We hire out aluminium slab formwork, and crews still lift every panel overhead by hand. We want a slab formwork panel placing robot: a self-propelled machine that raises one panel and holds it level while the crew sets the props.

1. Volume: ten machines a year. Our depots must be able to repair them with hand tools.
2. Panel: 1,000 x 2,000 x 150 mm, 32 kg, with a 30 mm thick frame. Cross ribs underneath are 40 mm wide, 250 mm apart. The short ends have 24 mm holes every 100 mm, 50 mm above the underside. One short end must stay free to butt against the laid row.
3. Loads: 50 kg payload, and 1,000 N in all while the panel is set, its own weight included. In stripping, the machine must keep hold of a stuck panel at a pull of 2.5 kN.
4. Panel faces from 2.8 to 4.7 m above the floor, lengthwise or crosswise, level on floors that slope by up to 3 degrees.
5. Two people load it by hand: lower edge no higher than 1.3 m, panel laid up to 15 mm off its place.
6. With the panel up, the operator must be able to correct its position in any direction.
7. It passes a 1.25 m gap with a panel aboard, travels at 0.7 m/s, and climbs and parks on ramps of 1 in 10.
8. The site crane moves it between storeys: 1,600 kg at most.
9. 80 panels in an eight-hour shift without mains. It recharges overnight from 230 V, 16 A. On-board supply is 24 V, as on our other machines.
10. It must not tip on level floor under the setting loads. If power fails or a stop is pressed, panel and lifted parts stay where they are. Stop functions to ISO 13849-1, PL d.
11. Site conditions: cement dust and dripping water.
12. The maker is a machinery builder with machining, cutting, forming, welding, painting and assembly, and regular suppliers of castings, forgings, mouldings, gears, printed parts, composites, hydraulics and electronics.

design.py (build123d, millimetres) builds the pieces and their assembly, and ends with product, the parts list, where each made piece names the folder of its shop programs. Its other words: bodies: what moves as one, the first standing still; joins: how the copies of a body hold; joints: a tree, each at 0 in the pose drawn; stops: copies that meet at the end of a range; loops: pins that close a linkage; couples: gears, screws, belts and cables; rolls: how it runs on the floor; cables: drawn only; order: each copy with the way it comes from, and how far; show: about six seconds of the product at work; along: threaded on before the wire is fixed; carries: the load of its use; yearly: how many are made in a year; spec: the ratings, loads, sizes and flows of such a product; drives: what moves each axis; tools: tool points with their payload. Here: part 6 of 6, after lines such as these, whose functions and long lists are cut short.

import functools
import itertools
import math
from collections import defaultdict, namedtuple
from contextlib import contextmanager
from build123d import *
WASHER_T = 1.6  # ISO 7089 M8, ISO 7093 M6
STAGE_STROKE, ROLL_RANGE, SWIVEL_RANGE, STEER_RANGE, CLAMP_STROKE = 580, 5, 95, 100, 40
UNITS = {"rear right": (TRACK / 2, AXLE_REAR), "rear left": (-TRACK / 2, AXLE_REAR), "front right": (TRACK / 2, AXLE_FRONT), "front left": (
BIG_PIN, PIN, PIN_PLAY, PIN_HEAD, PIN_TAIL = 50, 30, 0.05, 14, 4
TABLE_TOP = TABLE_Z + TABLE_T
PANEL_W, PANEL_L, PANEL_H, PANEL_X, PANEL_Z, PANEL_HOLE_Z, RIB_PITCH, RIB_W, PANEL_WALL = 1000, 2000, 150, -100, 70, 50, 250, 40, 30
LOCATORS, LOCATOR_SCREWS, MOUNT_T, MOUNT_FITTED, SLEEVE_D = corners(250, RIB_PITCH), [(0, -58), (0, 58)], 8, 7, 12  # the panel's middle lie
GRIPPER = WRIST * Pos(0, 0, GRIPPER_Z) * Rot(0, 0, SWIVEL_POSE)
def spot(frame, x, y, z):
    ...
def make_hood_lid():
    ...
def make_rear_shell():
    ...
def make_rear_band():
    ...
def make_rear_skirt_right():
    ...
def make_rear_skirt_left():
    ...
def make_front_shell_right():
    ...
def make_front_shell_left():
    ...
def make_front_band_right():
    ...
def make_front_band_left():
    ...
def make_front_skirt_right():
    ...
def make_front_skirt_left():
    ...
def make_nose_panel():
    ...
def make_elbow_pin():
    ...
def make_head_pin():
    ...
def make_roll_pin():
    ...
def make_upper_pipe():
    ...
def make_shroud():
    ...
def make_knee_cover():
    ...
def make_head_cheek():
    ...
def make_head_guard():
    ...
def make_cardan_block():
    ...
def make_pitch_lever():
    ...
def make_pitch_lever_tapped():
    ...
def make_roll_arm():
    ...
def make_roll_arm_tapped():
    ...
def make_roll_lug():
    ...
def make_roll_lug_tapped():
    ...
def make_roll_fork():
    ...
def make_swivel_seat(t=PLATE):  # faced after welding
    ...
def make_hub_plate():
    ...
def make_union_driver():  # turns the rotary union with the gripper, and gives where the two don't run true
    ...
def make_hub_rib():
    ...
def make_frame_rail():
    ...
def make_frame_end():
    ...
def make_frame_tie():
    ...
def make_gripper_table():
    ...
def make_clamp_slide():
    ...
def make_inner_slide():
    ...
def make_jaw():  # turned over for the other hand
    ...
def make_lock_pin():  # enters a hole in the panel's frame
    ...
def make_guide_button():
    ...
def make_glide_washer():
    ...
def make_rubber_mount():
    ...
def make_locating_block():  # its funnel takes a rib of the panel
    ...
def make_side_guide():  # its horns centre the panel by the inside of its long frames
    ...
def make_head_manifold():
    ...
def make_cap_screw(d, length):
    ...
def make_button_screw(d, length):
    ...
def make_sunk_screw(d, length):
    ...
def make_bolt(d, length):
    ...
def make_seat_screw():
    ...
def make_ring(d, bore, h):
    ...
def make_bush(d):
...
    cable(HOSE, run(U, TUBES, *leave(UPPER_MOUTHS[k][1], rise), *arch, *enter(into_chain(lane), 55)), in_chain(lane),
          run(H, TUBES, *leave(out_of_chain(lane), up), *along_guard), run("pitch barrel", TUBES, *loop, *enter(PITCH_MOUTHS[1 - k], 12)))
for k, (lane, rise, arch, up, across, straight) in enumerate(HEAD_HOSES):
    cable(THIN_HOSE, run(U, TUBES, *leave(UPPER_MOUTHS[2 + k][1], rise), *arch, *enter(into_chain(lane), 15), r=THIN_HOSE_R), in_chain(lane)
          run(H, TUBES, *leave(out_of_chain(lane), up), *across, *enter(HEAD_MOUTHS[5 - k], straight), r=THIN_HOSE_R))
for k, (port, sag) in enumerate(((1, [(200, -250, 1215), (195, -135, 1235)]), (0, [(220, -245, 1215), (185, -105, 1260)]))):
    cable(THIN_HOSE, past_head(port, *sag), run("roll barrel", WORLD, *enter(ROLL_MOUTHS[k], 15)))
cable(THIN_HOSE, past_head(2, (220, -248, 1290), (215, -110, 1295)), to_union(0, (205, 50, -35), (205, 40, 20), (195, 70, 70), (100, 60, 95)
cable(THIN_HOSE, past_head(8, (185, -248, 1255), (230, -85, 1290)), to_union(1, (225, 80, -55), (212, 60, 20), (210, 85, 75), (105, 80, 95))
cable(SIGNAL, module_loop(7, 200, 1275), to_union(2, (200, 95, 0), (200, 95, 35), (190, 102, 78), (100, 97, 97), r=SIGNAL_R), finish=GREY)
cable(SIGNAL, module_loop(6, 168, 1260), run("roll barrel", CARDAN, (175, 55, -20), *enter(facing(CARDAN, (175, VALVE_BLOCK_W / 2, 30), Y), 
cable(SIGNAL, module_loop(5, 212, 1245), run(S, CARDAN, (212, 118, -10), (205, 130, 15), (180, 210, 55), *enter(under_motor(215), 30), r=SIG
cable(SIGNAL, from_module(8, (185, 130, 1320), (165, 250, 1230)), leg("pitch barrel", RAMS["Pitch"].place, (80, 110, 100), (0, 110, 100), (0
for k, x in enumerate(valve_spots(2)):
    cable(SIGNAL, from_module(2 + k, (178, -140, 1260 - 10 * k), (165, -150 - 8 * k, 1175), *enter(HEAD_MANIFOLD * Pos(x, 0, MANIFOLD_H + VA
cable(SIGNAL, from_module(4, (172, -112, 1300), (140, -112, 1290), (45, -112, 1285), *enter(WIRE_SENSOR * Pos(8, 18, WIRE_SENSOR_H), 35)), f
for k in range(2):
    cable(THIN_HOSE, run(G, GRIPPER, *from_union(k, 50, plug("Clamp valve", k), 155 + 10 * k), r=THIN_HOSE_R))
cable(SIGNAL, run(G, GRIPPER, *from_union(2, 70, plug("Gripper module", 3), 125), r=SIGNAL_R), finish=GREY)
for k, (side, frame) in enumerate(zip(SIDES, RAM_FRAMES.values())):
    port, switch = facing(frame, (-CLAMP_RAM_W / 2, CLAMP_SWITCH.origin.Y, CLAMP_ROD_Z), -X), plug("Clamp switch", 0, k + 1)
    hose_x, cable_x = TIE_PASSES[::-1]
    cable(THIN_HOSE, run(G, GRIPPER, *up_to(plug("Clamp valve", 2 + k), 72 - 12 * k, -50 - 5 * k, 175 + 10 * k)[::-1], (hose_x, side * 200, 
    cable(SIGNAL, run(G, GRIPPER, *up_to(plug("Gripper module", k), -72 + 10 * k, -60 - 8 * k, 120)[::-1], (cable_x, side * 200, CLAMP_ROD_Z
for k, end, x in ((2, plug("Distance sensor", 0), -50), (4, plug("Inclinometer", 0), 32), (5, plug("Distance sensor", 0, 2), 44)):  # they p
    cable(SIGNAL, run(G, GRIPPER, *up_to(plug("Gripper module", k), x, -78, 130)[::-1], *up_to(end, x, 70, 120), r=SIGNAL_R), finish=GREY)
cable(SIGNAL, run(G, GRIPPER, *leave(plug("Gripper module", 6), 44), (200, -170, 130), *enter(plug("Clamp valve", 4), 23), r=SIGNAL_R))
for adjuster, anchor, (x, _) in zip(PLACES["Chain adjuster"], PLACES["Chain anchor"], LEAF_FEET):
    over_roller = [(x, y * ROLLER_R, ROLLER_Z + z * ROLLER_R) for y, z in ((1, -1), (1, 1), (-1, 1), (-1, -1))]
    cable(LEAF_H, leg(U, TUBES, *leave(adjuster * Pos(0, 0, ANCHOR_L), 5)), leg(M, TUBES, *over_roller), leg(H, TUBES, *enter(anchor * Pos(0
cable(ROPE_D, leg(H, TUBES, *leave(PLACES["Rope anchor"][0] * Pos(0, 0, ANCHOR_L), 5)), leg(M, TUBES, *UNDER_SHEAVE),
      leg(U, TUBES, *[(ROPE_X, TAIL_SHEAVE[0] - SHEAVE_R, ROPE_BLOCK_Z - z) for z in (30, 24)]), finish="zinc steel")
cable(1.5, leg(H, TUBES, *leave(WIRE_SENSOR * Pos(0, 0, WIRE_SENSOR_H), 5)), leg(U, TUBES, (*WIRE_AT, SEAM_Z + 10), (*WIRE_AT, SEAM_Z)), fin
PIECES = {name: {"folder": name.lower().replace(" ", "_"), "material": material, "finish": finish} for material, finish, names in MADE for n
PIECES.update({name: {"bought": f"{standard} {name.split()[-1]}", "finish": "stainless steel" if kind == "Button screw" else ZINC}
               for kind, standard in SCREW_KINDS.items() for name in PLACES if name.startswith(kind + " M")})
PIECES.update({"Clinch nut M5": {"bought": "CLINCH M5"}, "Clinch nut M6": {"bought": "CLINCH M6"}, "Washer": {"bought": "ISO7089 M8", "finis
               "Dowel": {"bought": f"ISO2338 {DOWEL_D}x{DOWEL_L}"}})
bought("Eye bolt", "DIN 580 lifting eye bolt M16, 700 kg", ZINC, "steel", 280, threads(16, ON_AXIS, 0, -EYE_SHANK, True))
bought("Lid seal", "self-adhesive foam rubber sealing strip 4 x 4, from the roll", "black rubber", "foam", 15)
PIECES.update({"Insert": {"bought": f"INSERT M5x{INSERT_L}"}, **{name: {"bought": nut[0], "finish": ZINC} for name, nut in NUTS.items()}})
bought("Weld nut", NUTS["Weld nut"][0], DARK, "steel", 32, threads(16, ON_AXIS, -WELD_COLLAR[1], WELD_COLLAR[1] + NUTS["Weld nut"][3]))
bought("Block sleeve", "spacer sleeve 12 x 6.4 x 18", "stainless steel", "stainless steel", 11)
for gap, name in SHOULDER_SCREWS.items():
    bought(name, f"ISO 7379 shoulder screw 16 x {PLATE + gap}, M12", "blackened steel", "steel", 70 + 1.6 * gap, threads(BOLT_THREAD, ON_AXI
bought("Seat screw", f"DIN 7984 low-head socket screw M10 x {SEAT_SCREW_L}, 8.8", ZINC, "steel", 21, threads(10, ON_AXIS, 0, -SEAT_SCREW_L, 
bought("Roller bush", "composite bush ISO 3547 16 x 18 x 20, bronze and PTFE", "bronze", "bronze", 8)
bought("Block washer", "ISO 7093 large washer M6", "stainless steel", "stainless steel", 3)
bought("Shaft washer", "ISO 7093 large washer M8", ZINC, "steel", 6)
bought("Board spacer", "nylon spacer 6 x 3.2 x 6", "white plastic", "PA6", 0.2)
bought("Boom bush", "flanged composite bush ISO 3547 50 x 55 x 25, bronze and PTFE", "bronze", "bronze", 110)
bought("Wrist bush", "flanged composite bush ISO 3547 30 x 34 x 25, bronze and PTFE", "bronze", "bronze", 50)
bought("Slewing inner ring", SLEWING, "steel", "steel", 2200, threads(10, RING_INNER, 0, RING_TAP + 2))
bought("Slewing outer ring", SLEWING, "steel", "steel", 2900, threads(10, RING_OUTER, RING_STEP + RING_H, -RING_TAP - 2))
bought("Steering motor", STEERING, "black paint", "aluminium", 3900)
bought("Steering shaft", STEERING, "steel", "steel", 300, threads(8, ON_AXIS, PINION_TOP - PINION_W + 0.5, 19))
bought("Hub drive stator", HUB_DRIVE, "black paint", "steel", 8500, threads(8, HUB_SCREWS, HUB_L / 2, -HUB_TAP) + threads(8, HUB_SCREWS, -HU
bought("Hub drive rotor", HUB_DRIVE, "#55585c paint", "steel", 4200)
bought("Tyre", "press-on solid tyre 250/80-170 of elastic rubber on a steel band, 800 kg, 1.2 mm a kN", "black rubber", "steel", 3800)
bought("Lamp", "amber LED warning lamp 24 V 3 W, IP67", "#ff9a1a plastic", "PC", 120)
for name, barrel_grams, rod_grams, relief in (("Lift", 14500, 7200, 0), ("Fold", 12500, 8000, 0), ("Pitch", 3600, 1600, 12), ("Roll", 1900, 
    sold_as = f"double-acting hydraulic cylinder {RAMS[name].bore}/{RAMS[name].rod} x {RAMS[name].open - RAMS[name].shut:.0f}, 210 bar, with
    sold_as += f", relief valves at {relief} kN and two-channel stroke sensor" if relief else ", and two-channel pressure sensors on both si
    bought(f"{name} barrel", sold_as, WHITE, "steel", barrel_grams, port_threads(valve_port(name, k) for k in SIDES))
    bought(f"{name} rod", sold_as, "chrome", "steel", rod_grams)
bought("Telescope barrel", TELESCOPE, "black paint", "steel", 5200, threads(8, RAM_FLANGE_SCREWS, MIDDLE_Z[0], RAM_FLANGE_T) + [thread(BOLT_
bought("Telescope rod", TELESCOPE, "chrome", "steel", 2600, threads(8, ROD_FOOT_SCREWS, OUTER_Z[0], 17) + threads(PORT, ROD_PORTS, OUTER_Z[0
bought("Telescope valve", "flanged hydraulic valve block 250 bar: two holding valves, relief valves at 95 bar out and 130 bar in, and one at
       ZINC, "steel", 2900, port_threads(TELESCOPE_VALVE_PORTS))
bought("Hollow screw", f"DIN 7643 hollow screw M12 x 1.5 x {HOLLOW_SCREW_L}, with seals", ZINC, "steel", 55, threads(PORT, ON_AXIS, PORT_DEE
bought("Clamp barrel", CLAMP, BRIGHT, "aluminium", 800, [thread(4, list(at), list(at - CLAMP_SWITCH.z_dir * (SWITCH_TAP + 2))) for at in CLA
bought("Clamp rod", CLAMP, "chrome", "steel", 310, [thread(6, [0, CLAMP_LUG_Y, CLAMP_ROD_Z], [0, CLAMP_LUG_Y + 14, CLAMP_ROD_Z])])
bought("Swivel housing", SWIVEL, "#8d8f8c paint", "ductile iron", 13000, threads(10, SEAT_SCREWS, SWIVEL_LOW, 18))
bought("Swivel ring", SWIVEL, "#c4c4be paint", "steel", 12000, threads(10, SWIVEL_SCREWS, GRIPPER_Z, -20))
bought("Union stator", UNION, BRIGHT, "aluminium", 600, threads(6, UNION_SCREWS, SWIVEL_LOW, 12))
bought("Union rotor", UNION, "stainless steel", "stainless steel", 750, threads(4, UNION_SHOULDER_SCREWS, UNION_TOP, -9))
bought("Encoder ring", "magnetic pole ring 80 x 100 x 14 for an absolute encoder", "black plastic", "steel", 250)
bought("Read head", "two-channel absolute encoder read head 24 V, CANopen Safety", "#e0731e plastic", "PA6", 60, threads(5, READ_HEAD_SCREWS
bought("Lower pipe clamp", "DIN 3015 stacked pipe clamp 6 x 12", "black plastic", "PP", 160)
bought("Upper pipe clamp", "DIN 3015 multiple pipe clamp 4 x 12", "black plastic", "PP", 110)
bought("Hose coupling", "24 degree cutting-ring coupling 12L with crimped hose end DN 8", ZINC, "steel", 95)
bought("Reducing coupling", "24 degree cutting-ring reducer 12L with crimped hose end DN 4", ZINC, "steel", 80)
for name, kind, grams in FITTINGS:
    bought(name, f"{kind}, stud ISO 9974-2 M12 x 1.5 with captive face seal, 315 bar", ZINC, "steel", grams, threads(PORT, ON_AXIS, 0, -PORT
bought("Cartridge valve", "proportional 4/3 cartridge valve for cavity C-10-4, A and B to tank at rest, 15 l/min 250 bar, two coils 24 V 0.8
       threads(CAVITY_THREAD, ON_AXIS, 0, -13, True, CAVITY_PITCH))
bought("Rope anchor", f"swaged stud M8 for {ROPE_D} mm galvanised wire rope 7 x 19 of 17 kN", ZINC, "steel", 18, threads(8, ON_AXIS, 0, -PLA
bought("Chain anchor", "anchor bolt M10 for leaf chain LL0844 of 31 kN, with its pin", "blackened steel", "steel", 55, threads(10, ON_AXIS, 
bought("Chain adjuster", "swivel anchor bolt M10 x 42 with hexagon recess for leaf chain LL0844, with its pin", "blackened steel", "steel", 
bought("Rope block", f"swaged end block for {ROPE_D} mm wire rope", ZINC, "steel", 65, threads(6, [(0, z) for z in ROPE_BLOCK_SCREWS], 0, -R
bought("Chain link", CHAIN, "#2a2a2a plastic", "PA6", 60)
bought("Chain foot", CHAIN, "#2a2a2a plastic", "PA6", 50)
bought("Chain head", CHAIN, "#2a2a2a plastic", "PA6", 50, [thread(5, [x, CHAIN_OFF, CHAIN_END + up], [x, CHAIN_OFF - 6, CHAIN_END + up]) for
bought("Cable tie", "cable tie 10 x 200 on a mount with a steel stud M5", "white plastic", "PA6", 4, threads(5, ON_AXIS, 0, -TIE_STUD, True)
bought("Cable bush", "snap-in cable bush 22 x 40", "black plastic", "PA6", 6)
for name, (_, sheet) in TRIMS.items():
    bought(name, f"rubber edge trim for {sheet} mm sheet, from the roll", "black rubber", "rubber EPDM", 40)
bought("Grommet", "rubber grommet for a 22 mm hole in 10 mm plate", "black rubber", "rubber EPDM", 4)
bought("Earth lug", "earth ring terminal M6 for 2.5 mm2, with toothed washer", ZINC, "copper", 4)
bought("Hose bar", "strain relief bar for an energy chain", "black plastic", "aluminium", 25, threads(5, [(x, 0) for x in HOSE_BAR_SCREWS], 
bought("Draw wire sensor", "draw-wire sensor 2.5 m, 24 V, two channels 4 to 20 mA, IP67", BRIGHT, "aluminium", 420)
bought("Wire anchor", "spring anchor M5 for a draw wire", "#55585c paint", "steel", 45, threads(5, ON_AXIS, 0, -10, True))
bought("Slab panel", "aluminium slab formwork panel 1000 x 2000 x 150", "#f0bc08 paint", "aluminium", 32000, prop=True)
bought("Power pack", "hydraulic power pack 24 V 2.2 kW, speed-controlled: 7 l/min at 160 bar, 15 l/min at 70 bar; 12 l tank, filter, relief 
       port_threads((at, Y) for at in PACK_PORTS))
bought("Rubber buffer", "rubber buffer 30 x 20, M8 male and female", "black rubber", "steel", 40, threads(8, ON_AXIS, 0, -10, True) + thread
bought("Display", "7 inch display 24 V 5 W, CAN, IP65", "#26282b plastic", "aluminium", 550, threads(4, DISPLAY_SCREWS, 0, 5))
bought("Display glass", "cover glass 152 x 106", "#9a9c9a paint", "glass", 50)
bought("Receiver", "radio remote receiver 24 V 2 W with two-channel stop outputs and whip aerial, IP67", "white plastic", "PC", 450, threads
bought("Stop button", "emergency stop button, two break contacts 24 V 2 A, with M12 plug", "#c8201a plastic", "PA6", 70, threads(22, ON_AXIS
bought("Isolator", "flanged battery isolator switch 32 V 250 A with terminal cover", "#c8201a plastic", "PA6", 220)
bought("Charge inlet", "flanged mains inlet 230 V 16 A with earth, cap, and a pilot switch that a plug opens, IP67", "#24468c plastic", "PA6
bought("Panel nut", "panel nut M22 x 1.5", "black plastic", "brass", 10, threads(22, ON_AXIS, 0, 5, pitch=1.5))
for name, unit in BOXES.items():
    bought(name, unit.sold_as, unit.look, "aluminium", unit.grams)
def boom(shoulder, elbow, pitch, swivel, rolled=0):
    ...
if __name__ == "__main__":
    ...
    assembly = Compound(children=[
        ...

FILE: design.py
        *[at * make_head_cheek() for at in PLACES["Head cheek"]],  # Head cheek
        *[at * make_chain_anchor(ANCHOR_STUD) for at in PLACES["Chain anchor"]],  # Chain anchor
        PLACES["Draw wire sensor"][0] * make_draw_wire_sensor(),  # Draw wire sensor-1
        *[at * make_cap_screw(4, 12) for at in PLACES["Cap screw M4x12"]],  # Cap screw M4x12
        PLACES["Head module"][0] * make_box("Head module"),  # Head module-1
        PLACES["Rope anchor"][0] * make_rope_anchor(),  # Rope anchor-1
        PLACES["Telescope valve"][0] * make_telescope_valve(),  # Telescope valve-1
        *[at * make_hollow_screw() for at in PLACES["Hollow screw"]],  # Hollow screw
        PLACES["Elbow pin"][0] * make_elbow_pin(),  # Elbow pin-1
        PLACES["Shroud"][0] * make_shroud(),  # Shroud-1
        *[at * make_button_screw(5, 10) for at in PLACES["Button screw M5x10"]],  # Button screw M5x10
        PLACES["Knee cover"][0] * make_knee_cover(),  # Knee cover-1
        PLACES["Wire anchor"][0] * make_wire_anchor(),  # Wire anchor-1
        *[at * make_upper_pipe_clamp() for at in PLACES["Upper pipe clamp"]],  # Upper pipe clamp
        *[at * make_upper_pipe() for at in PLACES["Upper pipe"]],  # Upper pipe
        *[at * make_cap_screw(6, 50) for at in PLACES["Cap screw M6x50"]],  # Cap screw M6x50
        PLACES["Chain foot"][0] * make_chain_bracket(False),  # Chain foot-1
        *[at * make_chain_link() for at in PLACES["Chain link"]],  # Chain link
        PLACES["Chain head"][0] * make_chain_bracket(True),  # Chain head-1
        PLACES["Head manifold"][0] * make_head_manifold(),  # Head manifold-1
        *[at * make_port_adapter(0) for at in PLACES["Port plug"]],  # Port plug
        PLACES["Cardan block"][0] * make_cardan_block(),  # Cardan block-1
        PLACES["Pitch lever"][0] * make_pitch_lever(),  # Pitch lever-1
        PLACES["Pitch lever tapped"][0] * make_pitch_lever_tapped(),  # Pitch lever tapped-1
        PLACES["Roll arm"][0] * make_roll_arm(),  # Roll arm-1
        PLACES["Roll arm tapped"][0] * make_roll_arm_tapped(),  # Roll arm tapped-1
        *[at * make_bush(PIN) for at in PLACES["Wrist bush"]],  # Wrist bush
        *[at * make_head_pin() for at in PLACES["Head pin"]],  # Head pin
        PLACES["Pitch barrel"][0] * make_barrel("Pitch"),  # Pitch barrel-1
        PLACES["Pitch rod"][0] * make_rod("Pitch"),  # Pitch rod-1
        PLACES["Swivel seat"][0] * make_swivel_seat(),  # Swivel seat-1
        *[at * make_roll_fork() for at in PLACES["Roll fork"]],  # Roll fork
        PLACES["Roll lug"][0] * make_roll_lug(),  # Roll lug-1
        PLACES["Roll lug tapped"][0] * make_roll_lug_tapped(),  # Roll lug tapped-1
        PLACES["Union stator"][0] * make_union_stator(),  # Union stator-1
        PLACES["Union rotor"][0] * make_union_rotor(),  # Union rotor-1
        *[at * make_cap_screw(6, 20) for at in PLACES["Cap screw M6x20"]],  # Cap screw M6x20
        PLACES["Swivel housing"][0] * make_swivel_housing(),  # Swivel housing-1
        PLACES["Swivel ring"][0] * make_swivel_ring(),  # Swivel ring-1
        *[at * make_seat_screw() for at in PLACES["Seat screw"]],  # Seat screw
        PLACES["Roll pin"][0] * make_roll_pin(),  # Roll pin-1
        PLACES["Roll barrel"][0] * make_barrel("Roll"),  # Roll barrel-1
        PLACES["Roll rod"][0] * make_rod("Roll"),  # Roll rod-1
        PLACES["Head guard"][0] * make_head_guard(),  # Head guard-1
        PLACES["Hose bar"][0] * make_hose_bar(),  # Hose bar-1
        PLACES["Hub plate"][0] * make_hub_plate(),  # Hub plate-1
        *[at * make_hub_rib() for at in PLACES["Hub rib"]],  # Hub rib
        *[at * make_frame_rail() for at in PLACES["Frame rail"]],  # Frame rail
        *[at * make_frame_tie() for at in PLACES["Frame tie"]],  # Frame tie
        *[at * make_frame_end() for at in PLACES["Frame end"]],  # Frame end
        PLACES["Gripper table"][0] * make_gripper_table(),  # Gripper table-1
        *[at * make_side_guide() for at in PLACES["Side guide"]],  # Side guide
        *[at * make_cable_bush() for at in PLACES["Cable bush"]],  # Cable bush
        *[at * make_rubber_mount() for at in PLACES["Rubber mount"]],  # Rubber mount
        *[at * make_locating_block() for at in PLACES["Locating block"]],  # Locating block
        *[at * make_ring(SLEEVE_D, 6.4, PANEL_Z - TABLE_TOP) for at in PLACES["Block sleeve"]],  # Block sleeve
        *[at * make_ring(18, 6.4, WASHER_T) for at in PLACES["Block washer"]],  # Block washer
        *[at * make_button_screw(6, 30) for at in PLACES["Button screw M6x30"]],  # Button screw M6x30
        PLACES["Inclinometer"][0] * make_box("Inclinometer"),  # Inclinometer-1
        *[at * make_cap_screw(4, 8) for at in PLACES["Cap screw M4x8"]],  # Cap screw M4x8
        *[at * make_box("Distance sensor") for at in PLACES["Distance sensor"]],  # Distance sensor
        PLACES["Gripper module"][0] * make_box("Gripper module"),  # Gripper module-1
        PLACES["Clamp valve"][0] * make_box("Clamp valve"),  # Clamp valve-1
        *[at * make_clamp_barrel() for at in PLACES["Clamp barrel"]],  # Clamp barrel
        *[at * make_clamp_rod() for at in PLACES["Clamp rod"]],  # Clamp rod
        *[at * make_cap_screw(5, 45) for at in PLACES["Cap screw M5x45"]],  # Cap screw M5x45
        *[at * make_cap_screw(4, 10) for at in PLACES["Cap screw M4x10"]],  # Cap screw M4x10
        *[at * make_box("Clamp switch") for at in PLACES["Clamp switch"]],  # Clamp switch
        *[at * make_glide_washer() for at in PLACES["Glide washer"]],  # Glide washer
        PLACES["Inner slide"][0] * make_inner_slide(),  # Inner slide-1
        *[at * make_jaw() for at in PLACES["Jaw"]],  # Jaw
        *[at * make_lock_pin() for at in PLACES["Lock pin"]],  # Lock pin
        *[at * make_button_screw(6, 20) for at in PLACES["Button screw M6x20"]],  # Button screw M6x20
        *[at * make_button_screw(6, 14) for at in PLACES["Button screw M6x14"]],  # Button screw M6x14
        *[at * make_button_screw(6, 16) for at in PLACES["Button screw M6x16"]],  # Button screw M6x16
        *[at * make_button_screw(6, 25) for at in PLACES["Button screw M6x25"]],  # Button screw M6x25
        *[at * make_guide_button() for at in PLACES["Guide button"]],  # Guide button
        *[at * make_bolt(6, 20) for at in PLACES["Bolt M6x20"]],  # Bolt M6x20
        PLACES["Clamp slide"][0] * make_clamp_slide(),  # Clamp slide-1
        *[at * make_sunk_screw(6, 16) for at in PLACES["Sunk screw M6x16"]],  # Sunk screw M6x16
        *[at * make_cap_screw(10, 25) for at in PLACES["Cap screw M10x25"]],  # Cap screw M10x25
        PLACES["Union driver"][0] * make_union_driver(),  # Union driver-1
        *[at * make_cap_screw(5, 8) for at in PLACES["Cap screw M5x8"]],  # Cap screw M5x8
        PLACES["Rear shell"][0] * make_rear_shell(),  # Rear shell-1
        PLACES["Rear band"][0] * make_rear_band(),  # Rear band-1
        PLACES["Rear skirt right"][0] * make_rear_skirt_right(),  # Rear skirt right-1
        PLACES["Rear skirt left"][0] * make_rear_skirt_left(),  # Rear skirt left-1
        PLACES["Lid seal"][0] * make_lid_seal(),  # Lid seal-1
        *[at * make_stop_button() for at in PLACES["Stop button"]],  # Stop button
        *[at * make_panel_nut() for at in PLACES["Panel nut"]],  # Panel nut
        *[at * make_button_screw(8, 16) for at in PLACES["Button screw M8x16"]],  # Button screw M8x16
        *[at * make_button_screw(8, 25) for at in PLACES["Button screw M8x25"]],  # Button screw M8x25
        *[at * make_button_screw(8, 20) for at in PLACES["Button screw M8x20"]],  # Button screw M8x20
        PLACES["Hood lid"][0] * make_hood_lid(),  # Hood lid-1
        PLACES["Display"][0] * make_display(),  # Display-1
        PLACES["Display glass"][0] * make_display_glass(),  # Display glass-1
        PLACES["Receiver"][0] * make_receiver(),  # Receiver-1
        *[at * make_cap_screw(5, 12) for at in PLACES["Cap screw M5x12"]],  # Cap screw M5x12
        PLACES["Front shell right"][0] * make_front_shell_right(),  # Front shell right-1
        PLACES["Front band right"][0] * make_front_band_right(),  # Front band right-1
        PLACES["Front skirt right"][0] * make_front_skirt_right(),  # Front skirt right-1
        PLACES["Front shell left"][0] * make_front_shell_left(),  # Front shell left-1
        PLACES["Front band left"][0] * make_front_band_left(),  # Front band left-1
        PLACES["Front skirt left"][0] * make_front_skirt_left(),  # Front skirt left-1
        PLACES["Nose panel"][0] * make_nose_panel(),  # Nose panel-1
        PLACES["Slab panel"][0] * make_slab_panel(),  # Slab panel-1
    ])

product = {
    "name": "Slab formwork panel placing robot",
    "yearly": 10,
    "pieces": PIECES,
    "bodies": BODIES,
    "joins": JOINS,
    "joints": JOINTS,
    "stops": STOPS,
    "loops": LOOPS,
    "couples": COUPLES,
    "drives": DRIVES,
    "tools": [{"on": "Gripper table-1", "at": spot(GRIPPER, 0, 0, PANEL_Z), "payload_kg": 50}],
    "rolls": {"along": [0, 1, 0], "wheels": TYRES},
    "cables": CABLES,
    "order": STEPS[0],
    "show": [
        {"move": boom(45, 47, -57, 0), "seconds": 1.5},
        {"move": {**boom(0, 0, 0, 45), "roll": 500}, "seconds": 1.8},
        {"move": {**boom(4, -14, 10, 0), **{f"{corner} steer": 60 for corner in UNITS}}, "seconds": 1},
        *({"move": boom(4, -14, 10, 0, rolled), "seconds": 0.2, "steady": True} for rolled in range(1, 7)),
        {"move": {**boom(4, -14, 10, 0, 6), "side tilt": 2, "far clamp": CLAMP_STROKE, "near clamp": CLAMP_STROKE}, "seconds": 0.6},
    ],
    "carries": [{"on": ["Gripper table-1"], "newtons": 1000},  # panel, rails and the push that sets it
                {"on": [f"Lock pin-{k}" for k in range(1, 5)], "newtons": 2500, "way": [0, 0, 1]}],  # a stuck panel, at the most that the telescope pulls when stripping
    "spec": {
        "grams": 1300000,
        "volts": 24,
        "flows": [{"of": "oil", "bar": 160, "in": spot(BASE_PORTS[k], 0, 0, 15), "out": spot(BASE_PORTS[k + 2], 0, 0, 15), "bore": 4} for k in (8, 9)],  # pressure and tank gallery
    },
}
